**Hand-over after the visit to the regional education authority**

The authority is putting out a tender for a four-wheel drive robot chassis for robotics lessons in its schools and colleges. It expects to take 3,000 a year. The lowest compliant bid wins, so this is a cheap product.

Pupils put it together themselves with small hand tools, and nobody solders in class. They then add a controller and sensors, up to 0.5 kg in all. These are fixed with M3 screws and change place from course to course.

Requirements from the tender and from the teachers:

- It is stored ready to drive in a tray 210 mm long, 175 mm wide and 90 mm deep. With cells it weighs no more than 600 g.
- It drives on hard floors and short carpet, indoors, at 0.25 m/s or more with the load on board, even when the cells are half used.
- It must turn on the spot, since the practice courses have dead ends.
- It crosses cables and door strips, so nothing between the wheels may hang lower than 15 mm.
- The lesson sheets calculate with a rated torque of 0.078 N m at each wheel. That figure stays.
- The supply is 6 V from AA cells. The schools have these in alkaline and rechargeable form. Cells are changed without tools.
- The schools' spare wheels push on to a 5.4 mm shaft with two flats 3.7 mm apart, 8.7 mm long. Ours must take them.
- There must be an off switch, and the wheels must stand still at switch-on until a controller commands them.
- Pupils will hold a wheel fast and will put cells in backwards. Neither may do lasting damage.

Everything else is open, including how we make it and where we buy.

---

**Turning on the spot with four driven wheels**

I allow 525 g for the chassis with cells. With 0.5 kg on top that is 1.025 kg, or 10 N, so 2.5 N on each wheel. I want no springs in a cheap kit, so on an uneven floor the chassis can rock on two diagonal wheels with 5 N on each. I size the bearings and hangers for that.

Steered front wheels would need knuckles, a linkage and an actuator, and still would not turn the chassis on the spot. So the wheels stay fixed and the two sides run against each other. The tyres then scrub sideways. With a wheelbase of 118 mm and a track of 131 mm, the share of the grip that the drive must supply is 118/√(118² + 131²) = 0.67. At a friction coefficient of 1 that is 0.67 × 2.5 N × 33.5 mm = 0.056 N m a wheel. Soft rubber with tread blocks may reach 1.4 on carpet, which gives 0.079 N m, just over the rating in the brief, and twice that when the chassis rocks on two wheels. So the tyres are hard and plain, for 0.7 at most.

One motor a side, geared to both wheels, would save two motors. It would have to give 0.156 N m. The cheap brushed motor of size 130 draws 0.19 A free and 1 A stalled at 4.5 V. Through 48 to 1 and four gear stages at 90 % it gives about 0.25 N m for each ampere over the free current. So 0.156 N m takes 0.81 A, close to stall. With a motor for each wheel, the rated 0.078 N m takes 0.5 A. I use four.

**Forty-eight to one in a flat box**

The ratio follows from speed. At 48 to 1 the wheel turns at 90 rpm on 4.5 V, which is 0.32 m/s on a 67 mm wheel. At 120 to 1 it would be 0.13 m/s, too slow.

The width decides the gearbox's shape. The motors lie parallel to the axles, tail to tail, 22.5 mm from the wheel axis. From the chassis' middle outward there is 0.8 mm to the end of the rotor shaft, then 32.7 mm of shaft, motor and seat, a 14 mm gearbox, a 3 mm hanger, 2 mm of air and a 26 mm wheel. That makes 78.5 mm, or 157 mm overall.

To keep the box at 14 mm, the four stages (33/11, 32/12, 30/15 and 27/9) share one centre distance of 11.25 mm. They fold back and forth between two 2 mm steel shafts. The gears are acetal and nylon in turn, so that every mesh pairs unlike plastics. The last mesh is the heaviest: 0.078 N m on a radius of 8.1 mm is 9.6 N, on teeth 2.9 mm wide. With a form factor of 0.35 that is 16 MPa, and 30 MPa at the 0.15 N m peak.

The output gear and its two-flat shaft are one acetal piece, stiffened by a pressed-in steel axle. The wheel overhangs its outer bearing by 19.1 mm, and the bearings are 10.5 mm apart. So 5 N at the wheel puts 14 N on the outer bearing, and the gear adds 8 N. On a 6 × 3.4 mm bore that is 1.1 MPa at 0.03 m/s. In a turn, 5 N sideways at the floor can add 16 N and bring it to 1.9 MPa. Greased acetal in ABS should carry that without a bush, but the wear has to be tested. The axle's inner end then bears 25 N on 2 × 2.8 mm of ABS, 4.5 MPa, and may need one. At the wheel's shoulder, 5 N × 17 mm and 5 N × 33.5 mm together bend the flatted section at about 25 MPa. Its sharp corner needs a radius, and its fatigue a sum.

The housing is two ABS shells, parted at 7.5 mm. The box is symmetric about its middle plane, so one gearmotor serves left and right. At 12,000 drives and wheels a year, moulds pay for shells, gears, retainer and rim. The tyre is pressed in natural rubber of 80 Shore A, with a plain tread, and stretched on the rim. A bare ABS wheel would lack grip.

**Two sheets and eight hangers**

One deck would have to share its face between cells, driver and the pupils' parts. Two decks leave the upper one free. Both are laser-cut from 3 mm acrylic, which needs no tool at 3,000 a year and makes a dense slot pattern cheap. Aluminium of that thickness would add some 120 g and break the mass limit. Thinner aluminium would put bare circuit boards on a conductor.

The upper deck measures 166 × 108 mm and stands on four posts. With 5 N in the middle of the 156 mm span, the moment is 195 N mm. Twelve slots and a 3 mm hole leave 64 mm of width there, so the stress is 2 MPa. It is 2.4 MPa at 27.5 mm from the middle, where only 34.5 mm is left. Acrylic carries that even with a threefold rise at the slot ends: 7 MPa, against some 10 MPa for lasting load.

Each gearmotor hangs between two T-headed tabs cut from the same sheet. Bent steel brackets would add a process. The tabs drop through the lower deck, and two M2.5 × 25 screws clamp tab, gearbox and tab. The gearbox lies against the deck and takes the weight directly. If a wheel carries 5 N and is pushed sideways with 5 N more, the drive tips with 5 × 25 + 5 × 45 = 350 N mm. That pulls one tab with about 23 N. At its narrowest, 5.9 mm beside the notch for the output shaft, it sees about 5 MPa with bending.

The tabs reach 14.5 mm below the axle. With 15 mm under them the wheel must be at least 59 mm across. At 67 mm there is 19 mm.

**Cells, driver and leads**

The decks are 25 mm apart. Two layers of AA cells need 29 mm, so I buy a flat holder for four, with a slide switch. It lies at the open rear edge under two releasable ties. Pull its plug, open the ties and draw it out.

With plain contacts, a single cell put in backwards would be charged by the other three. They leave 3 V, which passes the driver's transistor, and an alkaline cell can then leak or burst. So each plus contact lies 0.6 mm behind two stops, 6.6 mm apart. A plus pip, at most 5.5 mm wide and at least 1 mm high, reaches it between them. A flat end, at least 7 mm wide, can't, and the circuit stays open.

The driver board stands in front of it on 8 mm spacers. It is to get a bridge for each motor, limited to 0.8 A, a resettable fuse and a transistor that blocks the current if all four cells are reversed. The bridge inputs are to be pulled low. Each motor comes with soldered leads, gripped by its retainer and led up through a 20 mm hole to a keyed plug. Where the bridges, fuse, transistor and controller's connector go on the board still has to be worked out, with copper for the 3.2 A that four bridges draw at their limit.

**Assembly and service**

Gearmotors, tyred wheels and the soldered driver board come ready from the works. The pupil fits the spacers, drops in the tabs, raises each drive between its pair and screws it up from outside. Then come board, plugs, posts, upper deck, wheels and battery. A drive comes off again after its wheel. The gearbox screws lie under the motor, so the motor must come out before the box opens. I accept that for a box that is normally replaced whole.

**Against the tender**

- Tray: met by the chassis itself. 185 × 157 × 78 mm, over tyres and upper screw heads, leaves 12 mm of height for the pupils' parts. Whether those stay on in the tray has to be asked.
- Mass: met by estimate, 525 g with cells against 600 g.
- Payload of 0.5 kg: met in the decks by the sums above. Wear of the output bearings is to be tested.
- Ground clearance: met, 19 mm under the tabs.
- Speed: met on paper. Half-used cells (5 V, 0.9 ohm) leave 79 rpm, 0.28 m/s, before rolling resistance. At 0.25 m/s there is 0.24 N a wheel for that, a tenth of its load. To be tested on carpet.
- Rated torque: met, 0.078 N m at 0.5 A. At 4.5 V the wheel then turns at about 56 rpm. With all four wheels at that load, the fuse and the motors' protectors carry just what they hold, 2 A and 0.5 A, so long runs at rated torque are to be tested. The controller's current comes on top, so the fuse must hold more.
- Turning on the spot: met on a hard, flat floor: 0.056 N m at a friction coefficient of 1, against 0.085 N m from half-used cells. To be tested on carpet. Rocking on two wheels there, soft tyres with tread blocks would take 2 × 0.079 = 0.158 N m, over the 0.15 N m peak, and stall on any cells. The hard, plain tread is meant to keep the friction coefficient to 0.7 at most, for 0.67 × 0.7 × 5 N × 33.5 mm = 0.079 N m. Half-used cells give only about 0.085 N m with all four wheels held, so on two wheels with weak cells it may still stall. The coefficient has to be measured on carpet, and the grip on door strips tested.
- M3 fixing: met by the 3.4 mm slots. The round 3 mm holes suit smaller screws.
- Spare wheels: the shaft suits them, since it has the given length, and the given section at its shoulder. It narrows by 0.18 mm to the tip, so how firmly they and my own wheels hold against the sideways pull of a turn is to be tested. If their tyres are soft with tread blocks, the drives can stall in a turn on carpet when the chassis rocks on two wheels, as reckoned above. The outer tab and its screw heads reach 4.1 mm past the shoulder, so a hub must be under 15 mm across there. The authority has to lend a wheel, to check hub and tyre.
- 6 V from AA cells, changed without tools: met with alkaline cells. Some rechargeable ones have a low plus pip, so they have to be tried on the recessed contacts, which a pip under 0.6 mm doesn't reach.
- Hand tools, no soldering: met, with a screwdriver, two small spanners and plugs.
- Off switch: met, 4 A on the holder against the bridges' 3.2 A. Standing still at switch-on: a miss until the bridges have their places on the board, and then to be tested.
- Reversed cells: met, for one cell or all four. The stops stand 1.3 mm from the end wall and the plus contact 0.7 mm, so a flat end stays 0.6 mm short of it and no current flows. These recessed contacts may make the holder dearer.
- A held wheel: to be tested. Each motor has a thermal protector, which must trip before the ABS socket softens. It surely trips only from 0.72 A at 85 °C, and half-used cells give a single held wheel 0.69 A. So the socket's heat has to be worked out, and it may need a plastic that softens later.
- Price: not costed.

Acrylic is brittle, and a fall from a bench may crack a deck or a tab. I have to ask the authority whether they must survive one; then they need polycarbonate.

The model below has only the sockets on its driver board. That holds up its release, and so do the tyres until their friction on carpet is measured.

design.py (build123d, millimetres) builds the pieces and their assembly, and ends with product, the parts list, where each made piece names the folder of its shop programs. Its other words: bodies: what moves as one, the first standing still; joins: how the copies of a body hold; joints: a tree, each at 0 in the pose drawn; couples: gears, screws, belts and cables; rolls: how it runs on the floor; cables: drawn only; order: each copy with the way it comes from, and how far; show: about six seconds of the product at work; along: threaded on before the wire is fixed; carries: the load of its use; yearly: how many are made in a year; spec: the ratings, loads, sizes and flows of such a product; drives: what moves each axis; tools: tool points with their payload. Part 1 of 2:

FILE: design.py
"""Four-wheel drive robot chassis: two acrylic decks, four L-shaped gearmotors, four wheels, skid steering.

X runs along the axles and the front is at -Y. Each drive has a frame of its own: the origin is on the wheel
axis in the gearbox's inner face, Z points out to the wheel and X along the gearbox to the motor.
"""
import math
from collections import namedtuple

from build123d import *


DRAFT = 0.6  # degrees, on moulded walls; teeth and bearing bores have none
LEAD_IN, ROOT_R = 0.3, 0.4

# Chassis
WHEEL_D, WHEEL_W = 67, 26
WHEELBASE, TRACK = 118, 131
SHEET, SHEET_SCATTER = 3, 0.3
DECK_W, DECK_L, DECK_CORNER = 108, 166, 8
DECK_GAP = 25
POST_PITCH = (80.5, 156)
POST_AF = 4.5
POST_THREAD = 7
M25, M25_PITCH, M25_CLEAR, M25_HEAD_AND_POINT, DECK_SCREW_L = 2.5, 0.45, 2.9, (5, 2.1, 0.3, 1.9), 8
NUT_AF, NUT_H, MOTOR_SCREW_L = 5, 2, 25
SLOT_W = 3.4

# Top deck, mirrored about both centre lines
DIAGONAL_L, DIAGONAL_PITCH, DIAGONAL_COUNT, DIAGONAL_ROWS = 20, 10, 4, ((14.5, 45), (68.8, -45))
SHORT_L, SHORT_X, SHORT_PITCH, SHORT_COUNT = 11, 26.8, 7, 6
LADDER_L, LADDER_Y, LADDER_PITCH, LADDER_COUNT = 24, 42.3, 7.3, 5
ELL_X, ELL_ROWS, ELL_CORNER, ELL_ARMS, ELL_HOLE_PITCH = 31.7, (31.7, 51.7), (12.4, 5.3), (19, 8.5), 6
SMALL_HOLE, CENTRE_HOLES = 3, (0, 15.7, 68)

# Lower deck, mirrored about both centre lines
WAIST_W, WAIST_L = 88.5, 107.5
WIRE_HOLE_D, WIRE_HOLE_X = 20, 20.2
LOWER_HOLES = ((0, 0, SMALL_HOLE), (0, 8.3, 5), (0, 60.5, 5), (6.1, 52.2, 6))  # x, y, diameter
TEE_PITCH, TEE_Y, TEE_BAR, TEE_STEM = 18.3, 77.8, 13, 9
TIE_SLOT, TIE_X, TIE_ROWS = (5.5, 3), 13.8, (25.5, 47.5)
# Each pair of tabs closes on the bridge between its two slots, which locates the drive; the slots leave room outward for thick sheet
TAB_PLAY, BRIDGE_PLAY, TAB_SLOT_R = 0.3, 0.2, 0.5

# Motor tab
TAB_W, TAB_L, TAB_FOOT_R = 11.8, 29, 3
TAB_HEAD_W, TAB_HEAD_H, TAB_HEAD_R = 16, 4.5, 2.5
TAB_NOTCH_R, TAB_NOTCH_OFFSET = 7, 7
TAB_OBLONG = 3.7  # the upper hole's length

# Gearbox
BOX_X = 33.5  # inner face, from the chassis' middle
BOX_H, BOX_T, BOX_SEAM, BOX_R, BOX_EDGE = 23, 14, 7.5, 3, 0.8
BOX_NOSE, BOX_TAIL = -13.5, 31.5
BOX_WALL = 1.3
MOUNT_X, MOUNT_PITCH = -9.5, 17.5
MOUNT_HOLE = 3.1  # lets the gearbox be set against the deck, whatever the sheet's thickness
CENTRES = 11.25  # wheel axis to gear pin, and gear pin to motor
MOTOR_X = 2 * CENTRES
SOCKET_L, SOCKET_PLAY, SOCKET_WALL, SOCKET_CORNER = 15, 0.1, 1.3, 1.5
SEAT_H, SEAT_BORE, RIB = 4.2, 7.2, 1.2  # ring and ribs under the motor's face; the pinion passes the bore
EAR_PITCH, EAR_POST_D, EAR_POST_H, POST_FOOT = 24, 4.2, 6, (8.5, 1.3, 65)  # the foot's width, thickness and flank angle
EAR_SCREW, EAR_PILOT, EAR_CLEAR, EAR_PILOT_DEPTH = (1.7, 7), 1.35, 1.9, 5.3
STUD_D, STUD_H = 4.4, 1.5  # locating stud on the outer face
PIN_D, PIN_L, PIN_Z, PIN_END_PLAY = 2, 13.8, 0.2, 0.3  # the gear pin is a needle roller, never over its length, loose between two blind seats
AXLE_L, AXLE_Z0, AXLE_BOSS, AXLE_BOSS_Z = 16, 1, 4, 3.8  # the axle's length and inner end, and the boss that it turns in
ANVIL_HOLE, ANVIL_LIP = 1.4, 0.7  # a punch backs the axle here while the output gear is pressed on; the lip keeps the axle in
SEAT_PLAY, PIN_PLAY = 0.06, 0.12  # a snug seat, which may come out as a light press, and a running fit
PRESS_BORE, KNURL_D, KNURL_L, KNURL_RIDGES = 1.95, 2.15, 3, 6  # pinion and output gear are pressed on knurls
THRUST_H, THRUST_D, END_PLAY = 0.4, 4.4, 0.1  # pads that the gears bear on
BEARING_BORE, BEARING_D, BEARING_Z, BEARING_L = 6, 8.6, 11.2, 3.4  # the output shaft's greased bearing, moulded in the outer shell: 1.1 MPa at 0.03 m/s
PEGS, PEG_D, PEG_H, PEG_BOSSES = ((-11.3, 0), (20, 9.2), (20, -9.2)), 1.6, 2.2, (2.4, 3.6)
SHELL_SCREWS, SHELL_SCREW = ((25.5, 6.5), (25.5, -6.5)), (2, 12)  # their heads lie under the motor
SHELL_PILOT, SHELL_CLEAR, SHELL_BOSS, BOSS_SEAM = 1.55, 2.2, 4.2, 6.3  # the bosses meet below the seam, for 2 d of thread

# Gears: four greased spur stages, 33/11 x 32/12 x 30/15 x 27/9 = 48 to 1. Their long teeth stay in mesh with the axes 0.3 too far apart
Teeth = namedtuple("Teeth", "module count shift addendum dedendum")
Gear = namedtuple("Gear", "x z hub_d hub_h wheel wheel_h pinion pinion_h phase")
PRESSURE_ANGLE = 20
BACKLASH, ROOT_ROUND = 0.2, 0.25  # in modules
MOTOR_TEETH, PINION_Z, PINION_H = Teeth(0.5, 11, 0.4, 0.95, 1.55), 1, 4
GEAR_Z = BOX_WALL + THRUST_H + END_PLAY
FIRST = Gear(CENTRES, GEAR_Z, THRUST_D, 0.2, Teeth(0.5, 33, 0.2, 1.15, 1.35), 1.7, Teeth(0.5, 12, 0.3, 1, 1.55), 2.5, 0)
SECOND = Gear(0, AXLE_BOSS_Z + END_PLAY, AXLE_BOSS, 0.3, Teeth(0.5, 32, 0.3, 1.15, 1.4), 1.8, Teeth(0.5, 15, 0.2, 1, 1.4), 2.7, 0.5)
THIRD = Gear(CENTRES, 6.3, THRUST_D, 0.3, Teeth(0.5, 30, -0.15, 1.05, 1.3), 1.9, Teeth(0.6, 9, 0.6, 0.8, 1.6), 3.7, 0)
OUTPUT_TEETH, OUTPUT_Z, OUTPUT_H, OUTPUT_HUB = Teeth(0.6, 27, 0.35, 1.15, 1.25), 8.8, 2.9, 0.2
OUTPUT_RECESS = (11.6, 1)  # diameter and depth; the bearing reaches into it
DIMPLE_DS, DIMPLE_H = (2.2, 1.8), 0.5  # the gate's pip lies sunk in the underside of each wheel's web, clear of all running faces
SHAFT_CORE = (1.6, 1.2, 2)  # diameter at both ends, and the wall left at the tip
JOURNAL_PLAY, SHOULDER_Z = 0.15, 15  # the hub stops on the journal's shoulder
SHAFT_D, SHAFT_AF, SHAFT_L = 5.4, 3.7, 8.7  # the two-flat shaft of hobby wheels

# Motor, size 130
MOTOR_D, MOTOR_AF, MOTOR_L, CAN_L = 20, 15, 25, 19.3
NOSE_D, NOSE_H, TAIL_D, TAIL_H = 6, 1.6, 10, 2
ROTOR_SHAFT, SHAFT_FRONT, SHAFT_BACK = 2, 9.5, 28.5
CAN_CORNER, CAP_EDGE, CAP_NOTCH, LUG_SLIT, LUG_SET = 1, 2, (3.4, 2), (0.7, 2), 1
TAG_Z, TAG_W, TAG_T, TAG_REACH, TAG_EYE = -21.8, 2, 0.3, 8.5, 7.5
CAN_WALL, CAP_WALL, MAGNET_BORE, MAGNET_W, MAGNET_L = 0.6, 1.2, 13.6, 11, 12
ARMATURE_D, POLE_GAP, STACK_L, STACK_Z, COIL, COMMUTATOR_D, BRUSH_L = 12.8, 1.6, 10, -14.5, (3.6, 4.6, 14), 3.2, 9.5

# Motor retainer
ARM_W, ARM_T, ARM_SPAN, BRIDGE_T, BRIDGE_D, BRIDGE_FLANK = 7, 1.1, 18.2, 1.6, 15, 58
LEAD_RIB_W, LEAD_RIB_L, LEAD_PINCH = 2, 13.5, 0.15  # a rib inside the arm grips the motor's leads on the can, so that no pull reaches the tags
EAR_T, EAR_R, EAR_FLANK = 2.2, 2.4, 65

# Rim; Z = 0 is the wheel's middle plane
LIP_R, LIP_T, LIP_BORE_R, BEAD_R, BEAD_Z, WELL_R = 27, 1.6, 24.5, 25.7, 9, 23.9
BARREL_R, LEDGE_Z, WELL_Z, BARREL_DRAFT = 22.2, 10.4, 7.8, 0.3
SPOKES, SPOKE_BACK, SPOKE_FACE, SPOKE_TIP_W, VALLEY_R, VALLEY_FILLET = 5, 8.4, 12, 5.2, 9.4, 5
SPOKE_EDGE, SPOKE_DRAFT, SPOKE_FALL, TIP_RAMP, LIP_EDGE = 0.8, 3, 0.05, 3, 0.7
DISH_R, DISH_FLOOR_R, DISH_Z, DISH_WALL, CAP_R, CAP_Z = 9, 7.1, 8.2, 0.5, 4.5, 11.2
HUB_TIP_D, HUB_ROOT_D, HUB_ROOT_Z, SPOKE_RIB_H = 10, 12.6, 6.2, 7
HUB_PLAY, GRIP, GRIP_R, GRIP_L = 0.1, 0.2, 0.25, 4  # four crush ribs in the hub's bore are that much tight on the shaft's end
HUB_END = BOX_X + SHOULDER_Z - TRACK / 2

# Tyre, of hard rubber (80 Shore A) with a plain tread, so that it slips sideways in a turn before the drives stall
TYRE_SHOULDER, TYRE_WALL, BEAD_T, BEAD_STRETCH, INNER_CORNER = 1.8, 2.4, 2, 0.025, 0.7

CELL_D, CELL_L, CELL_PIP = 14.3, 50.3, (5.1, 1.2)
HOLDER_L, HOLDER_W, HOLDER_WALL, HOLDER_FLOOR, BAY_D, BAY_PITCH = 58, 63, 1.5, 1.2, 14.6, 15.2
CONTACT_H, RIVET_D, LINK_W, LINK_T = 0.7, 2, 4, 0.3
CONTACT_DS, SPRING_DS, SPRING_WIRE = (6, 5), (8, 5), 0.6  # diameters at the wall and at the cell
STOP_H, STOP_GAP = 1.3, 6.6  # two stops beside each plus contact: a pip is at most 5.5 wide, a flat end at least 7
SWITCH_POD, SWITCH_KNOB, SWITCH_THROW = (11, 5, 7), 3, 3
TIE_W, TIE_T, TIE_HEAD = 4.8, 1.1, (7.6, 7, 4.5)

BOARD_X, BOARD_Y, BOARD_T, BOARD_R, BOARD_HOLE = (-31, 42), (-15.5, 24), 1.6, 2, 2.7
SPACER_H, SPACER_STUD, SPACER_THREAD, BOARD_SCREW_L = 8, 6, 5.5, 6
DRIVER_X, SOCKET_PITCH, SUPPLY_X = 23, 7.5, 36  # the first is the middle of each side's two motor sockets; the driver chips have no places yet
Plug = namedtuple("Plug", "socket nose grip pitch post_d tail_y hole_d")
MOTOR_PLUG = Plug((5.9, 7.6, 4.8), (4.6, 4.8, 3.4), (5.8, 2, 4.5), 2, 0.5, 6.25, 0.75)
SUPPLY_PLUG = Plug((9.65, 9.9, 5.5), (6.2, 6.5, 3.4), (6.85, 7.5, 5.3), 3, 0.64, 8.92, 1.02)
SUPPLY_PEG = (3, 4.6)  # diameter, and distance from the socket's mouth
PLUG_PLAY, PLUG_KEY_W, CONTACT_GRIP, POST_L, TAIL_L = 0.2, 1.2, 0.04, 3, 3.2
LEAD_D = 1.2

# Heights and places that follow
AXLE_Z = WHEEL_D / 2
LOWER_Z = AXLE_Z + BOX_H / 2
TOP_Z = LOWER_Z + SHEET + DECK_GAP
TAB_Y = WHEELBASE / 2 - MOUNT_X
TAB_XS = (BOX_X - SHEET / 2, BOX_X + BOX_T + SHEET / 2)
TAB_SLOT_W = SHEET + SHEET_SCATTER + TAB_PLAY
MOUNTS = ((MOUNT_X, MOUNT_PITCH / 2), (MOUNT_X, -MOUNT_PITCH / 2))
EARS = ((MOTOR_X - EAR_PITCH / 2, 0), (MOTOR_X + EAR_PITCH / 2, 0))
HOLDER_Y = DECK_L / 2 - SWITCH_KNOB - SWITCH_POD[1] - HOLDER_W / 2  # the switch's knob is flush with the decks' open rear edge
HOLDER_Z = LOWER_Z + SHEET + TIE_T
TIE_Y, TIE_SPAN = sum(TIE_ROWS) / 2, TIE_ROWS[1] - TIE_ROWS[0]
SPACER_PITCH, BOARD_Z = (2 * TIE_X, TIE_SPAN), LOWER_Z + SHEET + SPACER_H
CELL_Z = HOLDER_FLOOR + CELL_D / 2
HOLDER_H = HOLDER_FLOOR + CELL_D
SPRING_H = HOLDER_L - 2 * HOLDER_WALL - CELL_L - CONTACT_H
SWITCH_AT = Vector((HOLDER_L - SWITCH_POD[0]) / 2, HOLDER_W / 2 + SWITCH_POD[1], HOLDER_H - SWITCH_POD[2] / 2)
UP, DOWN = (Align.CENTER, Align.CENTER, Align.MIN), (Align.CENTER, Align.CENTER, Align.MAX)
SLOPE = math.tan(math.radians(DRAFT))


def mirrored(*points):
    """The points and their images in both centre lines."""
    return sorted({(sx * x, sy * y) for x, y in points for sx in (1, -1) for sy in (1, -1)})


def polar(radius, angle):
    return radius * math.cos(angle), radius * math.sin(angle)


def two_flats(diameter, across, z=0.0, x=0.0, corner=0.0):
    """A circle with two flats that face X: the section of the motor and of the output shaft."""
    with BuildSketch(Plane((x, 0, z))) as section:
        Circle(diameter / 2)
        Rectangle(across, 2 * diameter, mode=Mode.INTERSECT)
        if corner:
            fillet(section.vertices(), corner)
    return section.sketch


def knurl(z):
    with BuildSketch(Plane.XY.offset(z)) as section:
        RegularPolygon(KNURL_D / 2, KNURL_RIDGES)
    return section.sketch


def drafted(diameter, length, mode=Mode.ADD):
    """A boss or cored hole from the current locations along Z, which narrows to that diameter at its far end."""
    radii = (diameter / 2 + abs(length) * SLOPE, diameter / 2)
    Cone(*(radii if length > 0 else radii[::-1]), abs(length), align=UP if length > 0 else DOWN, mode=mode)


def lead_in(diameter, way):
    """Chamfers the mouth of a bore at the current locations; the bore runs from there along way x Z."""
    radii = (diameter / 2 + LEAD_IN, diameter / 2 - LEAD_IN)[::way]
    Cone(*radii, 2 * LEAD_IN, align=UP if way > 0 else DOWN, mode=Mode.SUBTRACT)


# Decks, tabs and standoffs


def make_top_deck():
    with BuildPart() as deck:
        with BuildSketch() as flat:
            Rectangle(DECK_W, DECK_L)
            chamfer(flat.vertices(), DECK_CORNER)
        extrude(amount=SHEET)
        with BuildSketch() as slots:
            for y, angle in DIAGONAL_ROWS:
                with Locations([((k + 1) * DIAGONAL_PITCH, y) for k in range(DIAGONAL_COUNT)]):
                    SlotOverall(DIAGONAL_L, SLOT_W, rotation=angle)
            # Pairs of L-shaped slots round three holes
            for y in ELL_ROWS:
                for way in (1, -1):
                    corner = Vector(ELL_X + way * ELL_CORNER[0], y + way * ELL_CORNER[1])
                    with Locations(corner):
                        Rectangle(SLOT_W, SLOT_W)
                    for arm, angle in zip(ELL_ARMS, (0, 90)):
                        with Locations(corner - Vector(way * arm / 2, 0).rotate(Axis.Z, angle)):
                            SlotCenterToCenter(arm, SLOT_W, rotation=angle)
                with Locations((ELL_X, y)), GridLocations(ELL_HOLE_PITCH, 0, 3, 1):
                    Circle(SMALL_HOLE / 2)
            mirror(about=Plane.XZ)
            with Locations((SHORT_X, 0)), GridLocations(SHORT_PITCH, 0, SHORT_COUNT, 1):
                SlotOverall(SHORT_L, SLOT_W, rotation=90)
            mirror(about=Plane.YZ)
            with Locations(mirrored((0, LADDER_Y))), GridLocations(0, LADDER_PITCH, 1, LADDER_COUNT):
                SlotOverall(LADDER_L, SLOT_W)
            with Locations(mirrored(*[(0, y) for y in CENTRE_HOLES])):
                Circle(SMALL_HOLE / 2)
            with GridLocations(*POST_PITCH, 2, 2):
                Circle(M25_CLEAR / 2)
        extrude(slots.sketch, amount=SHEET, dir=(0, 0, 1), mode=Mode.SUBTRACT)
    return deck.part


def make_lower_deck():
    ear, bridge = (DECK_L - WAIST_L) / 2, BOX_T - BRIDGE_PLAY
    with BuildPart() as deck:
        with BuildSketch() as flat:
            with GridLocations(0, DECK_L - ear, 1, 2):
                Rectangle(DECK_W, ear)
            chamfer(flat.vertices(), DECK_CORNER)
            Rectangle(WAIST_W, DECK_L - ear)
        extrude(amount=SHEET)
        with BuildSketch():
            with Locations(mirrored((WIRE_HOLE_X, 0))):
                Circle(WIRE_HOLE_D / 2)
            for x, y, diameter in LOWER_HOLES:
                with Locations(mirrored((x, y))):
                    Circle(diameter / 2)
            with Locations(mirrored((0, TEE_Y), (TEE_PITCH, TEE_Y))):
                SlotOverall(TEE_BAR, SLOT_W)
            with Locations(mirrored(*[(x, TEE_Y - TEE_STEM / 2 - LEAD_IN) for x in (0, TEE_PITCH)])):
                SlotCenterToCenter(TEE_STEM - 2 * LEAD_IN, SLOT_W, rotation=90)
            with Locations(mirrored(*[(TIE_X, y) for y in TIE_ROWS])):
                Rectangle(*TIE_SLOT)
            with Locations(mirrored((sum(TAB_XS) / 2, TAB_Y))):
                RectangleRounded(bridge + 2 * TAB_SLOT_W, TAB_W + TAB_PLAY, TAB_SLOT_R)
                Rectangle(bridge, TAB_HEAD_W, mode=Mode.SUBTRACT)
            with GridLocations(*POST_PITCH, 2, 2):
                Circle(M25_CLEAR / 2)
        extrude(amount=SHEET, mode=Mode.SUBTRACT)
    return deck.part


def make_motor_tab():
    """The head rests on the lower deck; the notch clears the wheel's hub. The origin is midway between the holes."""
    neck = BOX_H / 2 + SHEET
    with BuildPart() as plate:
        with BuildSketch() as flat:
            with Locations((0, neck)):
                Rectangle(TAB_HEAD_W, TAB_HEAD_H, align=(Align.CENTER, Align.MIN))
                Rectangle(TAB_W, TAB_L, align=(Align.CENTER, Align.MAX))
            fillet(flat.vertices().group_by(Axis.Y)[-1], TAB_HEAD_R)
            fillet(flat.vertices().group_by(Axis.Y)[0], TAB_FOOT_R)
            with Locations((TAB_NOTCH_OFFSET, 0)):
                Circle(TAB_NOTCH_R, mode=Mode.SUBTRACT)
            with Locations((0, MOUNT_PITCH / 2)):
                SlotOverall(TAB_OBLONG, M25_CLEAR, rotation=90, mode=Mode.SUBTRACT)
            with Locations((0, -MOUNT_PITCH / 2)):
                Circle(M25_CLEAR / 2, mode=Mode.SUBTRACT)
        extrude(amount=SHEET)
    return plate.part


def hexagon(across, length):
    """A length of hexagon with its flats toward Y, and both ends chamfered to the flats."""
    with BuildPart() as bar:
        with BuildSketch():
            RegularPolygon(across / 2, 6, major_radius=False)
        extrude(amount=length)
        with BuildSketch(Plane.XZ):
            Polygon((0, 0), (across / 2, 0), (across / 2 + 0.8, 0.8), (across / 2 + 0.8, length - 0.8), (across / 2, length), (0, length), align=None)
        revolve(axis=Axis.Z, mode=Mode.INTERSECT)
    return bar.part


def make_standoff():
    with BuildPart() as post:
        add(hexagon(POST_AF, DECK_GAP))
        with Locations((0, 0, POST_THREAD / 2), (0, 0, DECK_GAP - POST_THREAD / 2)):
            Cylinder(M25 / 2, POST_THREAD, mode=Mode.SUBTRACT)
    return post.part


# Gearbox


def box_outline(z, inset=0.0):
    with BuildSketch(Plane.XY.offset(z)) as outline:
        with Locations(((BOX_NOSE + BOX_TAIL) / 2, 0)):
            RectangleRounded(BOX_TAIL - BOX_NOSE - 2 * inset, BOX_H - 2 * inset, BOX_R - inset)
    return outline.sketch


def gear_room(peg_boss):
    """The room inside a shell at the seam, with the bosses of motor screws and pegs joined fully to the wall"""
    mount_r = MOUNT_HOLE / 2 + RIB
    with BuildSketch(Plane.XY.offset(BOX_SEAM)) as room:
        with Locations(((BOX_NOSE + BOX_TAIL) / 2, 0)):
            RectangleRounded(BOX_TAIL - BOX_NOSE - 2 * BOX_WALL, BOX_H - 2 * BOX_WALL, BOX_R - BOX_WALL)
        with Locations([(x - mount_r, y + math.copysign(mount_r, y)) for x, y in MOUNTS]):
            RectangleRounded(4 * mount_r, 4 * mount_r, mount_r, mode=Mode.SUBTRACT)
        for x, y in PEGS:
            with Locations((x, y + math.copysign(BOX_WALL, y)) if y else (x - BOX_WALL, y)):
                SlotCenterToCenter(2 * BOX_WALL, peg_boss, rotation=90 if y else 0, mode=Mode.SUBTRACT)
    return room.sketch


def make_inner_shell():
    """Carries the motor in its socket, the gear pin and the axle's inner end."""
    bore = (MOTOR_D + SOCKET_PLAY, MOTOR_AF + SOCKET_PLAY)
    with BuildPart() as shell:
        extrude(box_outline(0), amount=BOX_EDGE)
        fillet(shell.edges().group_by(Axis.Z)[0], BOX_EDGE - 0.1)
        extrude(box_outline(BOX_EDGE), amount=BOX_SEAM - BOX_EDGE, taper=DRAFT)
        # Motor socket, with a post for a retainer screw on either side
        extrude(two_flats(*(size + 2 * SOCKET_WALL for size in bore), BOX_EDGE, MOTOR_X, SOCKET_CORNER), amount=-SOCKET_L - BOX_EDGE, taper=DRAFT)
        with BuildSketch(Plane((MOTOR_X, 0, BOX_EDGE))):
            SlotCenterToCenter(EAR_PITCH, EAR_POST_D)
        extrude(amount=-EAR_POST_H - BOX_EDGE, taper=DRAFT)
        # The post that overhangs the tail stands on a flared foot
        with BuildSketch(Plane((BOX_TAIL - BOX_WALL, 0, BOX_EDGE))):
            Trapezoid(POST_FOOT[0], EARS[1][0] + EAR_POST_D / 3 - BOX_TAIL + BOX_WALL, POST_FOOT[2], rotation=-90, align=(Align.CENTER, Align.MIN))
        extrude(amount=-POST_FOOT[1], taper=DRAFT)
        extrude(two_flats(*(size + 2 * SOCKET_L * SLOPE for size in bore), -SOCKET_L, MOTOR_X, ROOT_R), amount=SOCKET_L, taper=DRAFT, mode=Mode.SUBTRACT)
        chamfer(shell.faces().sort_by(Axis.Z)[0].inner_wires()[0].edges(), LEAD_IN)
        # The socket centres the motor, and its face bears on a ring and two ribs
        with BuildSketch(Plane((MOTOR_X, 0, 0))):
            Circle(SEAT_BORE / 2 + BOX_WALL)
            Rectangle(RIB, MOTOR_D + SOCKET_WALL)
        extrude(amount=-SEAT_H, taper=DRAFT)
        extrude(gear_room(PEG_BOSSES[0]), amount=BOX_WALL - BOX_SEAM, taper=DRAFT, mode=Mode.SUBTRACT)
        with Locations([(x, y, BOX_WALL) for x, y in SHELL_SCREWS]):
            drafted(SHELL_BOSS, BOSS_SEAM - BOX_WALL)
        fillet(shell.edges().filter_by_position(Axis.Z, BOX_WALL - 0.01, BOX_WALL + 0.01), ROOT_R)
        with Locations((0, 0, BOX_WALL)):
            drafted(AXLE_BOSS, AXLE_BOSS_Z - BOX_WALL)
        with Locations((CENTRES, 0, BOX_WALL)):
            Cylinder(THRUST_D / 2, THRUST_H, align=UP)
        with Locations((MOTOR_X, 0, BOX_WALL)):
            drafted(SEAT_BORE, -SEAT_H - BOX_WALL, Mode.SUBTRACT)
        # The axle's bearing, and the gear pin's seat
        Cylinder(ANVIL_HOLE / 2, BOX_WALL, align=UP, mode=Mode.SUBTRACT)
        with Locations((0, 0, ANVIL_LIP)):
            Cylinder((PIN_D + PIN_PLAY) / 2, AXLE_BOSS_Z, align=UP, mode=Mode.SUBTRACT)
        with Locations((CENTRES, 0, PIN_Z)):
            Cylinder((PIN_D + SEAT_PLAY) / 2, BOX_SEAM, align=UP, mode=Mode.SUBTRACT)
        with Locations((0, 0, AXLE_BOSS_Z), (CENTRES, 0, BOX_WALL + THRUST_H)):
            lead_in(PIN_D, -1)
        with Locations(Plane.XY.offset(BOX_SEAM)):
            with Locations(MOUNTS):
                drafted(MOUNT_HOLE, -BOX_SEAM, Mode.SUBTRACT)
            with Locations(SHELL_SCREWS):
                drafted(SHELL_CLEAR, -BOX_SEAM, Mode.SUBTRACT)
            with Locations(PEGS):
                Cylinder(PEG_D / 2, PEG_H, align=UP)
        chamfer(shell.edges().group_by(Axis.Z)[-1], LEAD_IN)
        with Locations([(x, y, -EAR_POST_H) for x, y in EARS]):
            Cylinder(EAR_PILOT / 2, EAR_PILOT_DEPTH, align=UP, mode=Mode.SUBTRACT)
    return shell.part


def make_outer_shell():
    """Closes the gear room and bears the output shaft."""
    ceiling = BOX_T - BOX_WALL
    with BuildPart() as shell:
        extrude(box_outline(BOX_SEAM), amount=BOX_T - BOX_SEAM, taper=DRAFT)
        fillet(shell.edges().group_by(Axis.Z)[-1], BOX_EDGE)
        extrude(gear_room(PEG_BOSSES[1]), amount=ceiling - BOX_SEAM, taper=DRAFT, mode=Mode.SUBTRACT)
        with Locations([(x, y, ceiling) for x, y in SHELL_SCREWS]):
            drafted(SHELL_BOSS, BOSS_SEAM - ceiling)
        with Locations((0, 0, ceiling)):
            drafted(BEARING_D, BEARING_Z - ceiling)
        fillet(shell.edges().filter_by_position(Axis.Z, ceiling - 0.01, ceiling + 0.01), ROOT_R)
        with Locations((CENTRES, 0, ceiling)):
            Cylinder(THRUST_D / 2, THRUST_H, align=DOWN)
        with Locations((0, 0, BOX_T)):
            drafted(BEARING_D, BEARING_Z + BEARING_L - BOX_T)
            Hole(BEARING_BORE / 2, BOX_T - BOX_SEAM)
        with Locations((CENTRES, 0, BOX_T)):
            drafted(STUD_D, STUD_H)
        with Locations(Plane.XY.offset(BOX_SEAM)):
            with Locations((CENTRES, 0)):
                Cylinder((PIN_D + SEAT_PLAY) / 2, PIN_Z + PIN_L + PIN_END_PLAY - BOX_SEAM, align=UP, mode=Mode.SUBTRACT)
            with Locations(PEGS):
                Cylinder((PEG_D + SEAT_PLAY) / 2, PEG_H + 2 * LEAD_IN, align=UP, mode=Mode.SUBTRACT)
            with Locations(MOUNTS):
                drafted(MOUNT_HOLE, BOX_T - BOX_SEAM, Mode.SUBTRACT)
        with Locations([(x, y, BOSS_SEAM) for x, y in SHELL_SCREWS]):
            drafted(SHELL_PILOT, ceiling - BOSS_SEAM, Mode.SUBTRACT)
        for x, z, diameter in ((0, BEARING_Z, BEARING_BORE), (CENTRES, ceiling - THRUST_H, PIN_D)):
            with Locations((x, 0, z)):
                lead_in(diameter, 1)
    return shell.part


def make_retainer():
    """A stirrup round the motor's tail. Z = 0 is where its ears lie on the posts."""
    depth = SEAT_H + MOTOR_L - EAR_POST_H
    half = ARM_SPAN / 2 + ARM_T
    with BuildPart() as stirrup:
        with BuildSketch():
            Rectangle(2 * half, ARM_W)
        extrude(amount=-depth - BRIDGE_T, taper=DRAFT)
        fillet(stirrup.edges().group_by(Axis.Z)[0].filter_by(Axis.Y), ARM_T)
        with BuildSketch():
            flank_x, flank_y = polar(EAR_R, math.radians(EAR_FLANK))
            side = [(half, -ARM_W / 2), (EAR_PITCH / 2 + flank_x, -flank_y), (EAR_PITCH / 2 + flank_x, flank_y), (half, ARM_W / 2)]
            Polygon(*side, *[(-x, -y) for x, y in side], align=None)
            with GridLocations(EAR_PITCH, 0, 2, 1):
                Circle(EAR_R)
        extrude(amount=-EAR_T)
        with BuildSketch():
            Rectangle(ARM_SPAN, 2 * ARM_W)
        extrude(amount=-depth, taper=DRAFT, mode=Mode.SUBTRACT)
        fillet(stirrup.edges().filter_by(Axis.Y).filter_by_position(Axis.Z, -depth - 0.01, -depth + 0.01), ROOT_R)
        # The ring round the motor's tail blends into the arms
        with BuildSketch(Plane.XY.offset(-depth)):
            flank_x, flank_y = polar(BRIDGE_D / 2, math.radians(BRIDGE_FLANK))
            side = [(flank_x, -flank_y), (ARM_SPAN / 2 - ROOT_R, ROOT_R - ARM_W / 2), (ARM_SPAN / 2 - ROOT_R, ARM_W / 2 - ROOT_R), (flank_x, flank_y)]
            Polygon(*side, *[(-x, -y) for x, y in side], align=None)
            Circle(BRIDGE_D / 2)
        extrude(amount=-BRIDGE_T)
        # The leads' rib is in both arms, so that the retainer fits either way round
        with BuildSketch(Plane.XY.offset(-depth)):
            with PolarLocations(MOTOR_AF / 2 + LEAD_D - LEAD_PINCH - LEAD_RIB_L * SLOPE / 2, 2):
                Rectangle(ARM_T, LEAD_RIB_W, align=(Align.MIN, Align.CENTER))
        extrude(amount=LEAD_RIB_L, taper=DRAFT)
        with Locations((0, 0, -depth)):
            Hole(TAIL_D / 2 + SOCKET_PLAY, BRIDGE_T)
        with GridLocations(EAR_PITCH, 0, 2, 1):
            Hole(EAR_CLEAR / 2, EAR_T)
    return stirrup.part


def root_radius(teeth):
    return teeth.module * (teeth.count / 2 + teeth.shift - teeth.dedendum)


def tip_radius(teeth):
    return teeth.module * (teeth.count / 2 + teeth.shift + teeth.addendum)


def dimple_x(gear):
    """A compound gear's gate lies midway between its hub and its wheel's teeth."""
    return (gear.hub_d / 2 + root_radius(gear.wheel)) / 2


def gear_outline(teeth, z, phase=0.0):
    """Involute teeth; the first stands on +X, turned by phase pitches."""
    module, count, shift, _, _ = teeth
    alpha, pitch_r = math.radians(PRESSURE_ANGLE), module * count / 2
    base_r, tip_r, root_r = pitch_r * math.cos(alpha), tip_radius(teeth), root_radius(teeth)

    def half_angle(r):
        roll = math.acos(min(base_r / r, 1))
        return (math.pi / 2 + 2 * shift * math.tan(alpha) - BACKLASH / 2) / count + math.tan(alpha) - alpha - math.tan(roll) + roll

    foot_r = root_r + ROOT_ROUND * module
    radii = [foot_r + (tip_r - foot_r) * k / 5 for k in range(6)]
    step = 2 * math.pi / count
    with BuildSketch(Plane.XY.offset(z)) as outline:
        with BuildLine():
            for k in range(count):
                mid = (k + phase) * step
                rising, falling = ([polar(r, mid + side * half_angle(r)) for r in radii] for side in (-1, 1))
                Spline(rising)
                ThreePointArc(rising[-1], polar(tip_r, mid), falling[-1])
                Spline(falling[::-1])
                ThreePointArc(falling[0], polar(root_r, mid + step / 2), polar(foot_r, mid + step - half_angle(foot_r)))
        make_face()
    return outline.sketch


def compound_gear(gear):
    """A wheel and a pinion in one, running loose on a steel pin."""
    with BuildPart() as body:
        Cylinder(gear.hub_d / 2, gear.hub_h, align=UP)
        extrude(gear_outline(gear.wheel, gear.hub_h, gear.phase), amount=gear.wheel_h)
        extrude(gear_outline(gear.pinion, gear.hub_h + gear.wheel_h, gear.phase), amount=gear.pinion_h)
        Hole((PIN_D + PIN_PLAY) / 2)
        lead_in(PIN_D, 1)
        with Locations((dimple_x(gear), 0, gear.hub_h)):
            Cone(*(d / 2 for d in DIMPLE_DS), DIMPLE_H, align=UP, mode=Mode.SUBTRACT)
    return body.part


def make_first_gear():
    return compound_gear(FIRST)


def make_second_gear():
    return compound_gear(SECOND)


def make_third_gear():
    return compound_gear(THIRD)


def make_motor_pinion():
    with BuildPart() as pinion:
        extrude(gear_outline(MOTOR_TEETH, 0), amount=PINION_H)
        Hole(PRESS_BORE / 2)
        lead_in(ROTOR_SHAFT, 1)
    return pinion.part


def make_output_gear():
    """Gear and wheel shaft in one. It turns in the outer shell, and by its pressed-in axle in the inner shell."""
    face, shoulder = OUTPUT_HUB + OUTPUT_H, SHOULDER_Z - OUTPUT_Z
    floor = face - OUTPUT_RECESS[1]
    with BuildPart() as gear:
        Cylinder(THRUST_D / 2, OUTPUT_HUB, align=UP)
        extrude(gear_outline(OUTPUT_TEETH, OUTPUT_HUB), amount=OUTPUT_H)
        with Locations((0, 0, face)):
            Hole(OUTPUT_RECESS[0] / 2, OUTPUT_RECESS[1])
        # A pad on the recess' floor runs on the bearing's end, and takes the wheel's outward pull
        with Locations((0, 0, floor)):
            Cylinder(BEARING_D / 2, BEARING_Z - END_PLAY - OUTPUT_Z - floor, align=UP)
            Cylinder((BEARING_BORE - JOURNAL_PLAY) / 2, shoulder - floor, align=UP)
        extrude(two_flats(SHAFT_D, SHAFT_AF, shoulder), amount=SHAFT_L, taper=DRAFT)
        chamfer(gear.edges().group_by(Axis.Z)[-1], LEAD_IN)
        # The axle's bore, and a slimmer core beyond it
        Cylinder(PRESS_BORE / 2, AXLE_Z0 + AXLE_L - OUTPUT_Z, align=UP, mode=Mode.SUBTRACT)
        lead_in(PIN_D, 1)
        Cone(SHAFT_CORE[0] / 2, SHAFT_CORE[1] / 2, shoulder + SHAFT_L - SHAFT_CORE[2], align=UP, mode=Mode.SUBTRACT)
    return gear.part


# Wheel


def make_rim():
    edge, bead = WHEEL_W / 2, WHEEL_W / 2 - LIP_T
    reach = (BARREL_R + WELL_R) / 2
    with BuildPart() as rim:
        # Five tapered spokes under a slightly conical face
        with BuildSketch(Plane.XY.offset(SPOKE_BACK)) as star:
            corners = (Vector(reach, -SPOKE_TIP_W / 2), Vector(reach, SPOKE_TIP_W / 2), Vector(*polar(VALLEY_R, math.pi / SPOKES)))
            Polygon(*[corner.rotate(Axis.Z, k * 360 / SPOKES) for k in range(SPOKES) for corner in corners], align=None)
            fillet(star.vertices().sort_by_distance((0, 0, 0))[:SPOKES], VALLEY_FILLET)
        extrude(amount=edge - SPOKE_BACK, taper=SPOKE_DRAFT)
        with BuildSketch(Plane.XZ):
            Polygon((0, 0), (LIP_R, 0), (LIP_R, SPOKE_FACE - (LIP_R - DISH_R) * SPOKE_FALL), (0, SPOKE_FACE + DISH_R * SPOKE_FALL), align=None)
        revolve(axis=Axis.Z, mode=Mode.INTERSECT)
        face = rim.faces().sort_by(Axis.Z)[-1]
        fillet([edge for edge in face.edges() if VALLEY_R < math.hypot(edge.center().X, edge.center().Y) < BARREL_R - 1 and edge.length < BARREL_R - 3], SPOKE_EDGE)
        # Their tips run down to the barrel's ledge
        with BuildSketch(Plane.XZ):
            Polygon((BARREL_R - TIP_RAMP, edge), (BARREL_R + ROOT_R, LEDGE_Z - ROOT_R), (LIP_R, LEDGE_Z - ROOT_R), (LIP_R, edge), align=None)
        revolve(axis=Axis.Z, mode=Mode.SUBTRACT)
        # Barrel with two lips, bead seats and a well
        with BuildSketch(Plane.XZ) as barrel:
            outside = [(WELL_R, WELL_Z), (BEAD_R, BEAD_Z), (BEAD_R, bead), (LIP_R, bead + END_PLAY), (LIP_R, edge)]
            Polygon(*[(r, -z) for r, z in outside[::-1]], *outside, (LIP_BORE_R, edge), (LIP_BORE_R - BARREL_DRAFT, LEDGE_Z), (BARREL_R + BARREL_DRAFT / 3, LEDGE_Z),
                    (BARREL_R, SPOKE_BACK), (BARREL_R + BARREL_DRAFT, -SPOKE_BACK), (LIP_BORE_R - BARREL_DRAFT, -LEDGE_Z), (LIP_BORE_R, -edge), align=None)
            fillet(barrel.vertices().group_by(Axis.Y)[0] + barrel.vertices().group_by(Axis.Y)[-1], LIP_EDGE)
        revolve(axis=Axis.Z)
        # Hub, and a rib behind each spoke
        with BuildSketch(Plane.XZ):
            Polygon((0, HUB_END), (HUB_TIP_D / 2, HUB_END), (HUB_ROOT_D / 2, HUB_ROOT_Z), (DISH_FLOOR_R + DISH_WALL, HUB_ROOT_Z), (DISH_R, SPOKE_BACK), (0, SPOKE_BACK), align=None)
        revolve(axis=Axis.Z)
        with BuildSketch(Plane.XY.offset(SPOKE_BACK)):
            with PolarLocations(HUB_TIP_D / 2, SPOKES):
                Rectangle(reach - HUB_TIP_D / 2, RIB, align=(Align.MIN, Align.CENTER))
        extrude(amount=-SPOKE_RIB_H, taper=DRAFT)
        # Dish round a raised cap
        with BuildSketch(Plane.XZ) as dish:
            Polygon((0, edge), (0, CAP_Z), (CAP_R, CAP_Z), (CAP_R + ROOT_R, DISH_Z), (DISH_FLOOR_R, DISH_Z), (DISH_R, SPOKE_FACE), (DISH_R, edge), align=None)
            fillet(dish.vertices().filter_by_position(Axis.X, 1, DISH_R - 1), SPOKE_EDGE)
        revolve(axis=Axis.Z, mode=Mode.SUBTRACT)
        # The bore's flats drive the wheel and its ribs hold it on; it runs on as a core
        extrude(two_flats(SHAFT_D + HUB_PLAY, SHAFT_AF + HUB_PLAY, HUB_END), amount=DISH_Z - HUB_END, taper=DRAFT, mode=Mode.SUBTRACT)
        chamfer(rim.faces().sort_by(Axis.Z)[0].inner_wires()[0].edges(), LEAD_IN)
        plain = SHAFT_L - GRIP_L
        on_flat, on_round = ((size - GRIP) / 2 - plain * SLOPE + GRIP_R for size in (SHAFT_AF, SHAFT_D))
        with Locations([(x, y, DISH_Z + ROOT_R) for x, y in mirrored((on_flat, 0), (0, on_round))]):
            drafted(2 * GRIP_R, HUB_END + plain - DISH_Z - ROOT_R)
    return rim.part


def make_tyre():
    """A hollow shell with a plain tread. Its beads are moulded under size, and are stretched on the rim's seats between the lips."""
    edge, bead, tread = WHEEL_W / 2, WHEEL_W / 2 - LIP_T, WHEEL_D / 2
    bore, lip, roof = BEAD_R * (1 - BEAD_STRETCH), LIP_R + END_PLAY, tread - TYRE_WALL
    with BuildPart() as tyre:
        with BuildSketch(Plane.XZ) as section:
            wall = [(tread, edge), (lip + LIP_EDGE, edge), (lip, edge - LIP_EDGE), (lip, bead + END_PLAY), (bore, bead), (bore, bead - BEAD_T), (lip + LIP_EDGE, bead - BEAD_T),
                    (LIP_R + BEAD_T, edge - TYRE_WALL), (roof - INNER_CORNER, edge - TYRE_WALL), (roof, edge - TYRE_WALL - INNER_CORNER)]
            Polygon(*wall, *[(r, -z) for r, z in wall[::-1]], align=None)
            fillet(section.vertices().group_by(Axis.X)[-1], TYRE_SHOULDER)
        revolve(axis=Axis.Z)
    return tyre.part


# Bought motor. Z = 0 is its front face, and the terminals are on the +X flat.


def make_motor_can():
    with BuildPart() as can:
        extrude(two_flats(MOTOR_D, MOTOR_AF, corner=CAN_CORNER), amount=-CAN_L)
        fillet(can.edges().group_by(Axis.Z)[-1], CAN_WALL)
        extrude(two_flats(MOTOR_D - 2 * CAN_WALL, MOTOR_AF - 2 * CAN_WALL, -CAN_WALL), amount=-CAN_L, mode=Mode.SUBTRACT)
        Cylinder(NOSE_D / 2, NOSE_H, align=UP)
        Hole((ROTOR_SHAFT + SEAT_PLAY) / 2)
        # Two lugs are slit from the rim and bent in toward the end cap's grooves
        with Locations((0, 0, -CAN_L)):
            Box(CAP_NOTCH[0] + LUG_SLIT[0], 2 * MOTOR_D, LUG_SLIT[1], align=UP, mode=Mode.SUBTRACT)
        with BuildSketch(Plane.YZ):
            root = MOTOR_D / 2 - CAN_WALL / 2
            lug = [(root, LUG_SLIT[1]), (root - CAN_WALL, LUG_SLIT[1]), (root - CAN_WALL - LUG_SET, 0), (root - LUG_SET, 0)]
            Polygon(*[(y, z - CAN_L) for y, z in lug], align=None)
            mirror(about=Plane.YZ)
        extrude(amount=(CAP_NOTCH[0] - LUG_SLIT[0]) / 2, both=True)
    return can.part


def make_motor_magnet():
    """One of two ferrite shells in the can"""
    with BuildPart() as magnet:
        with BuildSketch():
            Circle(MOTOR_D / 2 - CAN_WALL)
            Circle(MAGNET_BORE / 2, mode=Mode.SUBTRACT)
            Rectangle(MAGNET_W, MOTOR_D, align=(Align.CENTER, Align.MIN), mode=Mode.INTERSECT)
        extrude(amount=MAGNET_L)
    return magnet.part


def make_motor_cap():
    with BuildPart() as cap:
        extrude(two_flats(MOTOR_D, MOTOR_AF, -CAN_L, corner=CAP_EDGE + ROOT_R), amount=CAN_L - MOTOR_L)
        fillet(cap.edges().group_by(Axis.Z)[0], CAP_EDGE)
        with Locations((0, 0, -MOTOR_L)):
            Cylinder(TAIL_D / 2, TAIL_H, align=DOWN)
        fillet(cap.edges().group_by(Axis.Z)[0], ROOT_R)
        with Locations((0, 0, -CAN_L)):
            Hole(TAIL_D / 2, MOTOR_L - CAN_L - CAP_WALL)
            with GridLocations(0, MOTOR_D, 1, 2):
                Box(CAP_NOTCH[0], 2 * CAP_NOTCH[1], MOTOR_L, align=DOWN, mode=Mode.SUBTRACT)
        Hole((ROTOR_SHAFT + SEAT_PLAY) / 2, SHAFT_BACK)
        # Slits for the two brushes
        with Locations([(0, side * (COMMUTATOR_D + TAG_T) / 2, TAG_Z) for side in (1, -1)]):
            Box(MOTOR_AF, TAG_T, TAG_W, align=(Align.MIN, Align.CENTER, Align.CENTER), mode=Mode.SUBTRACT)
    return cap.part


def make_motor_brush():
    """A solder tag on the end cap's flat, and the leaf that runs on the commutator."""
    with BuildPart() as brush:
        with Locations((MOTOR_AF / 2 + TAG_T, COMMUTATOR_D / 2, 0)):
            Box(BRUSH_L, TAG_T, TAG_W, align=(Align.MAX, Align.MIN, Align.CENTER))
            Box(TAG_T, TAG_REACH - COMMUTATOR_D / 2, TAG_W, align=(Align.MAX, Align.MIN, Align.CENTER))
        with Locations(Plane.YZ), Locations((TAG_EYE, 0)):
            Hole(LEAD_D / 2)
    return brush.part


def make_motor_rotor():
    """Shaft, three wound poles and commutator"""
    with BuildPart() as rotor:
        with Locations((0, 0, -SHAFT_BACK)):
            Cylinder(ROTOR_SHAFT / 2, SHAFT_BACK + SHAFT_FRONT, align=UP)
        chamfer(rotor.edges().filter_by(GeomType.CIRCLE), 0.2)
        extrude(knurl(SEAT_H + PINION_Z + (PINION_H - KNURL_L) / 2), amount=KNURL_L)
        with BuildSketch(Plane.XY.offset(STACK_Z)):
            Circle(ARMATURE_D / 2)
            with PolarLocations(ARMATURE_D / 2, 3, 60):
                Rectangle(ARMATURE_D / 2, POLE_GAP, mode=Mode.SUBTRACT)
        extrude(amount=STACK_L)
        with BuildSketch(Plane.XY.offset(STACK_Z + (STACK_L - COIL[2]) / 2)):
            with PolarLocations(ARMATURE_D / 4, 3):
                RectangleRounded(*COIL[:2], 1)
        extrude(amount=COIL[2])
        with Locations((0, 0, -MOTOR_L + CAP_WALL + END_PLAY)):
            Cylinder(COMMUTATOR_D / 2, MOTOR_L - CAP_WALL - CAN_WALL - 2 * END_PLAY, align=UP)
    return rotor.part


# Bought supply parts


def bays():
    """Each cell's place across the holder, and the way that its plus pole points along X."""
    return [((1.5 - k) * BAY_PITCH, (-1) ** k) for k in range(4)]


def make_cell_holder():
    inside = HOLDER_L - 2 * HOLDER_WALL
    with BuildPart() as holder:
        Box(HOLDER_L, HOLDER_W, HOLDER_H, align=UP)
        fillet(holder.edges().filter_by(Axis.Z), 1)
        with BuildSketch(Plane.YZ):
            with Locations([(y, HOLDER_FLOOR + BAY_D / 2 + HOLDER_H / 2) for y, _ in bays()]):
                SlotCenterToCenter(HOLDER_H, BAY_D, rotation=90)
            with Locations((0, CELL_Z)):
                Rectangle(3 * BAY_PITCH, HOLDER_H, align=(Align.CENTER, Align.MIN))
        extrude(amount=inside / 2, both=True, mode=Mode.SUBTRACT)
        # Stops beside each plus contact let the pip through, but not the flat end of a reversed cell
        with Locations([(way * inside / 2, y + side * (BAY_PITCH + STOP_GAP) / 4, 0) for y, way in bays() for side in (1, -1)]):
            Box(2 * STOP_H, (BAY_PITCH - STOP_GAP) / 2, HOLDER_H, align=UP)
        # Finger notches between the ties
        with Locations((0, 0, CELL_Z)):
            Box(2 * TIE_X - 2 * TIE_W, HOLDER_W, HOLDER_H, align=UP, mode=Mode.SUBTRACT)
        with Locations(Plane.YZ), Locations([(y, CELL_Z) for y, _ in bays()]):
            Hole(RIVET_D / 2)
        with Locations(SWITCH_AT):
            Box(*SWITCH_POD, align=(Align.CENTER, Align.MAX, Align.CENTER))
            Box(SWITCH_KNOB + SWITCH_THROW, SWITCH_KNOB, SWITCH_KNOB + END_PLAY, align=(Align.CENTER, Align.MAX, Align.CENTER), mode=Mode.SUBTRACT)
    return holder.part


def make_switch_slider():
    with BuildPart() as slider:
        Box(SWITCH_KNOB, 2 * SWITCH_KNOB, SWITCH_KNOB)
    return slider.part

def holder_rivet(base_d, tip_d, height):
    """What a cell's pole bears on, riveted through the holder's end wall."""
    with BuildPart() as rivet:
        Cone(base_d / 2, tip_d / 2, height, align=UP)
        Cylinder(RIVET_D / 2, HOLDER_WALL + LINK_T, align=DOWN)
    return rivet.part


def make_holder_contact():
    return holder_rivet(*CONTACT_DS, CONTACT_H)


def make_holder_spring():
    with BuildPart() as spring:
        add(holder_rivet(*SPRING_DS, SPRING_H))
        with Locations((0, 0, SPRING_WIRE)):
            Cone(*(d / 2 - SPRING_WIRE for d in SPRING_DS), SPRING_H - SPRING_WIRE, align=UP, mode=Mode.SUBTRACT)
    return spring.part


def make_holder_link():
    with BuildPart() as link:
        with BuildSketch():
            SlotCenterToCenter(BAY_PITCH, LINK_W)
            with GridLocations(BAY_PITCH, 0, 2, 1):
                Circle(RIVET_D / 2, mode=Mode.SUBTRACT)
        extrude(amount=LINK_T)
    return link.part


def make_cell():
    with BuildPart() as cell:
        Cylinder(CELL_D / 2, CELL_L - CELL_PIP[1], align=UP)
        chamfer(cell.edges().filter_by(GeomType.CIRCLE), 0.4)
        Cylinder(CELL_PIP[0] / 2, CELL_L, align=UP)
    return cell.part


def make_cable_tie():
    """Round the holder and down through two slots of the lower deck, with its catch at the open rear. The origin is under the holder's middle."""
    span = TIE_SPAN - TIE_SLOT[1]
    with BuildPart() as tie:
        for grow, mode in ((TIE_T, Mode.ADD), (0, Mode.SUBTRACT)):
            with BuildSketch(Plane.YZ):
                with Locations((0, HOLDER_H / 2)):
                    RectangleRounded(HOLDER_W + 2 * grow, HOLDER_H + 2 * grow, grow + 0.05)
                with Locations((TIE_Y - HOLDER_Y, -TIE_T - SHEET - grow)):
                    RectangleRounded(span + 2 * grow, HOLDER_H, grow + 0.05, align=(Align.CENTER, Align.MIN))
            extrude(amount=TIE_W / 2, both=True, mode=mode)
        with Locations(Pos(0, HOLDER_W / 2, HOLDER_H / 2) * Rot(-90, 0, 0)):
            Box(*TIE_HEAD, align=UP)
    return tie.part


# Driver board and plugs. A socket's origin is on the board under the middle of its mouth, which faces +Y; its plug has the same origin.


def motor_socket_x(side, end):
    """The front motor has the inner socket of its side."""
    return side * (DRIVER_X + end * SOCKET_PITCH / 2)


def make_driver_board():
    sockets = [(motor_socket_x(side, end), MOTOR_PLUG) for side, end in mirrored((1, 1))] + [(SUPPLY_X, SUPPLY_PLUG)]
    with BuildPart() as board:
        with BuildSketch():
            with Locations((BOARD_X[0], BOARD_Y[0])):
                RectangleRounded(BOARD_X[1] - BOARD_X[0], BOARD_Y[1] - BOARD_Y[0], BOARD_R, align=Align.MIN)
        extrude(amount=BOARD_T)
        with GridLocations(*SPACER_PITCH, 2, 2):
            Hole(BOARD_HOLE / 2)
        for x, kind in sockets:
            with Locations((x, BOARD_Y[1] - kind.tail_y)), GridLocations(kind.pitch, 0, 2, 1):
                Hole(kind.hole_d / 2)
        with Locations((SUPPLY_X, BOARD_Y[1] - SUPPLY_PEG[1])):
            Hole(SUPPLY_PEG[0] / 2)
    return board.part


def poles(kind, y):
    """The plane across a socket at y, on the axis between its two poles; its Z points to +Y."""
    return Plane((0, y, kind.socket[2] / 2), x_dir=(1, 0, 0), z_dir=(0, 1, 0))


def socket(kind):
    """A shroud with a keyway, two posts, and their tails through the board."""
    width, depth, height = kind.nose
    with BuildPart() as header:
        Box(*kind.socket, align=(Align.CENTER, Align.MAX, Align.MIN))
        with Locations((0, 0, kind.socket[2] / 2)):
            Box(width + PLUG_PLAY, depth, height + PLUG_PLAY, align=(Align.CENTER, Align.MAX, Align.CENTER), mode=Mode.SUBTRACT)
            Box(PLUG_KEY_W + PLUG_PLAY, depth, height, align=(Align.CENTER, Align.MAX, Align.MIN), mode=Mode.SUBTRACT)
        with Locations(poles(kind, -depth)), GridLocations(kind.pitch, 0, 2, 1):
            Cylinder(kind.post_d / 2, POST_L, align=UP)
        with Locations((0, -kind.tail_y)), GridLocations(kind.pitch, 0, 2, 1):
            Cylinder(kind.post_d / 2, TAIL_L, align=DOWN)
    return header.part


def plug(kind):
    """Its two crimp contacts grip the socket's posts."""
    depth = kind.nose[1]
    with BuildPart() as housing:
        with Locations((0, 0, kind.socket[2] / 2)):
            Box(*kind.nose, align=(Align.CENTER, Align.MAX, Align.CENTER))
            chamfer(housing.edges().group_by(Axis.Y)[0], LEAD_IN)
            Box(PLUG_KEY_W, depth - LEAD_IN, kind.grip[2] / 2, align=(Align.CENTER, Align.MAX, Align.MIN))
            Box(*kind.grip, align=(Align.CENTER, Align.MIN, Align.CENTER))
        with Locations(poles(kind, -depth)), GridLocations(kind.pitch, 0, 2, 1):
            Cylinder((kind.post_d - CONTACT_GRIP) / 2, POST_L + LEAD_IN, align=UP, mode=Mode.SUBTRACT)
        with Locations(poles(kind, 0)), GridLocations(kind.pitch, 0, 2, 1):
            Cylinder((LEAD_D + PLUG_PLAY) / 2, kind.grip[1], align=UP, mode=Mode.SUBTRACT)
    return housing.part


def make_motor_socket():
    return socket(MOTOR_PLUG)


def make_motor_plug():
    return plug(MOTOR_PLUG)


def make_supply_socket():
    with BuildPart() as header:
        add(socket(SUPPLY_PLUG))
        with Locations((0, -SUPPLY_PEG[1])):
            Cylinder((SUPPLY_PEG[0] - PLUG_PLAY) / 2, TAIL_L, align=DOWN)
    return header.part


def make_supply_plug():
    return plug(SUPPLY_PLUG)


# Standard and bought small parts


def pan_screw(d, length, head_d, head_h, point, point_d):
    """Pan head with a cross recess, as ISO 7045 and ISO 7049."""
    with BuildPart() as screw:
        with BuildSketch(Plane.XZ):
            with BuildLine():
                Polyline((0.29 * head_d, head_h), (0, head_h), (0, -length), (point_d / 2, -length), (d / 2, point - length), (d / 2, 0), (head_d / 2, 0), (head_d / 2, 0.42 * head_h))
                TangentArc((head_d / 2, 0.42 * head_h), (0.29 * head_d, head_h), tangent=(0, 1))
            make_face()
        revolve(axis=Axis.Z)
        for plane in (Plane.XZ, Plane.YZ):
            with BuildSketch(plane):
                Polygon((-0.28 * head_d, head_h), (-0.1 * head_d, 0.3 * head_h), (0.1 * head_d, 0.3 * head_h), (0.28 * head_d, head_h), align=None)
            extrude(amount=0.06 * head_d, both=True, mode=Mode.SUBTRACT)
    return screw.part


def make_deck_screw():
    return pan_screw(M25, DECK_SCREW_L, *M25_HEAD_AND_POINT)


def make_motor_screw():
    return pan_screw(M25, MOTOR_SCREW_L, *M25_HEAD_AND_POINT)


def make_board_screw():
    return pan_screw(M25, BOARD_SCREW_L, *M25_HEAD_AND_POINT)


def make_shell_screw():
    return pan_screw(*SHELL_SCREW, 3.8, 1.66, 1.6, 0.4)


def make_retainer_screw():
    return pan_screw(*EAR_SCREW, 3.2, 1.41, 1.36, 0.3)


def make_nut():
    """ISO 4032"""
    with BuildPart() as nut:
        add(hexagon(NUT_AF, NUT_H))
        Hole(M25 / 2)
    return nut.part


def make_spacer():
    with BuildPart() as spacer:
        add(hexagon(POST_AF, SPACER_H))
        Cylinder(M25 / 2, SPACER_STUD, align=DOWN)
        chamfer(spacer.edges().group_by(Axis.Z)[0], LEAD_IN)
        with Locations((0, 0, SPACER_H)):
            Hole(M25 / 2, SPACER_THREAD)
    return spacer.part


def pin(length):
    """A ground steel pin with flat ends."""
    with BuildPart() as dowel:
        Cylinder(PIN_D / 2, length, align=UP)
        chamfer(dowel.edges().filter_by(GeomType.CIRCLE), 0.2)
    return dowel.part


def make_gear_pin():
    return pin(PIN_L)


def make_axle():
    with BuildPart() as axle:
        add(pin(AXLE_L))
        extrude(knurl(OUTPUT_Z + OUTPUT_HUB + 2 * LEAD_IN - AXLE_Z0), amount=KNURL_L)
    return axle.part


# The four drives: name, side along X, end along Y, and how far the wheel is turned
Drive = namedtuple("Drive", "name side end angle")
DRIVES = (Drive("front right", -1, -1, 10), Drive("front left", 1, -1, 0), Drive("rear right", -1, 1, 54), Drive("rear left", 1, 1, 0))
# From the wheel back to the motor: joint, piece, its axis, and its turns for one turn of the piece before
TRAIN = (("wheel", "Output gear", 0, 1),
         ("third gear", "Third gear", THIRD.x, -OUTPUT_TEETH.count / THIRD.pinion.count),
         ("second gear", "Second gear", SECOND.x, -THIRD.wheel.count / SECOND.pinion.count),
         ("first gear", "First gear", FIRST.x, -SECOND.wheel.count / FIRST.pinion.count),
         ("rotor", "Motor pinion", MOTOR_X, -FIRST.wheel.count / MOTOR_TEETH.count))


def frame(drive):
    return Plane((drive.side * BOX_X, drive.end * WHEELBASE / 2, AXLE_Z), x_dir=(0, -drive.end, 0), z_dir=(drive.side, 0, 0)).location


def in_drives(part, *places):
    return [frame(drive) * place * part for drive in DRIVES for place in places or [Pos()]]


def in_train(part, stage, z):
    """On the axis of that stage of the train, turned so that the teeth mesh."""
    ratio = math.prod(row[3] for row in TRAIN[:stage + 1])
    return [frame(drive) * Pos(TRAIN[stage][2], 0, z) * Rot(0, 0, drive.angle * ratio) * part for drive in DRIVES]


def tab_place(drive, x):
    return Plane((drive.side * x + drive.end * SHEET / 2, drive.end * TAB_Y, AXLE_Z), x_dir=(0, -drive.end, 0), z_dir=(-drive.end, 0, 0)).location


def along_x(x, y, way):
    return HOLDER * Pos(x, y, CELL_Z) * Rot(0, way * 90, 0)


MOTOR = Pos(MOTOR_X, 0, -SEAT_H)
HOLDER = Pos(0, HOLDER_Y, HOLDER_Z)
BOARD = Pos(0, -TIE_Y, BOARD_Z)
SPACERS = [(x, y - TIE_Y) for x, y in mirrored((TIE_X, TIE_SPAN / 2))]
MOTOR_SOCKETS = {drive: BOARD * Pos(motor_socket_x(drive.side, drive.end), BOARD_Y[1], BOARD_T) for drive in DRIVES}
SUPPLY_SOCKET = BOARD * Pos(SUPPLY_X, BOARD_Y[1], BOARD_T)
POSTS = mirrored((POST_PITCH[0] / 2, POST_PITCH[1] / 2))
FLIP = Rot(180, 0, 0)

if __name__ == "__main__":
    tab, standoff, deck_screw, nut = make_motor_tab(), make_standoff(), make_deck_screw(), make_nut()
    spacer, board_screw, motor_socket, motor_plug = make_spacer(), make_board_screw(), make_motor_socket(), make_motor_plug()
    cell, contact, spring, link, tie = make_cell(), make_holder_contact(), make_holder_spring(), make_holder_link(), make_cable_tie()
    end_wall = HOLDER_L / 2 - HOLDER_WALL
    assembly = Compound(children=[
        Pos(0, 0, LOWER_Z) * make_lower_deck(),  # Lower deck-1
        Pos(0, 0, TOP_Z) * make_top_deck(),  # Top deck-1
        *[Pos(x, y, LOWER_Z + SHEET) * standoff for x, y in POSTS],  # Standoff
        *[Pos(x, y, LOWER_Z) * FLIP * deck_screw for x, y in POSTS],  # Deck screw
        *[Pos(x, y, TOP_Z + SHEET) * deck_screw for x, y in POSTS],  # Deck screw
        *[tab_place(drive, x) * tab for drive in DRIVES for x in TAB_XS],  # Motor tab
        *in_drives(nut, *[Pos(x, y, -SHEET - NUT_H) for x, y in MOUNTS]),  # Nut
        *in_drives(make_motor_screw(), *[Pos(x, y, BOX_T + SHEET) for x, y in MOUNTS]),  # Motor screw
        *in_drives(make_inner_shell()),  # Inner shell
        *in_drives(make_outer_shell()),  # Outer shell
        *in_drives(make_shell_screw(), *[Pos(x, y, 0) * FLIP for x, y in SHELL_SCREWS]),  # Shell screw
        *in_drives(make_gear_pin(), Pos(CENTRES, 0, PIN_Z)),  # Gear pin
        *in_train(make_axle(), 0, AXLE_Z0),  # Axle
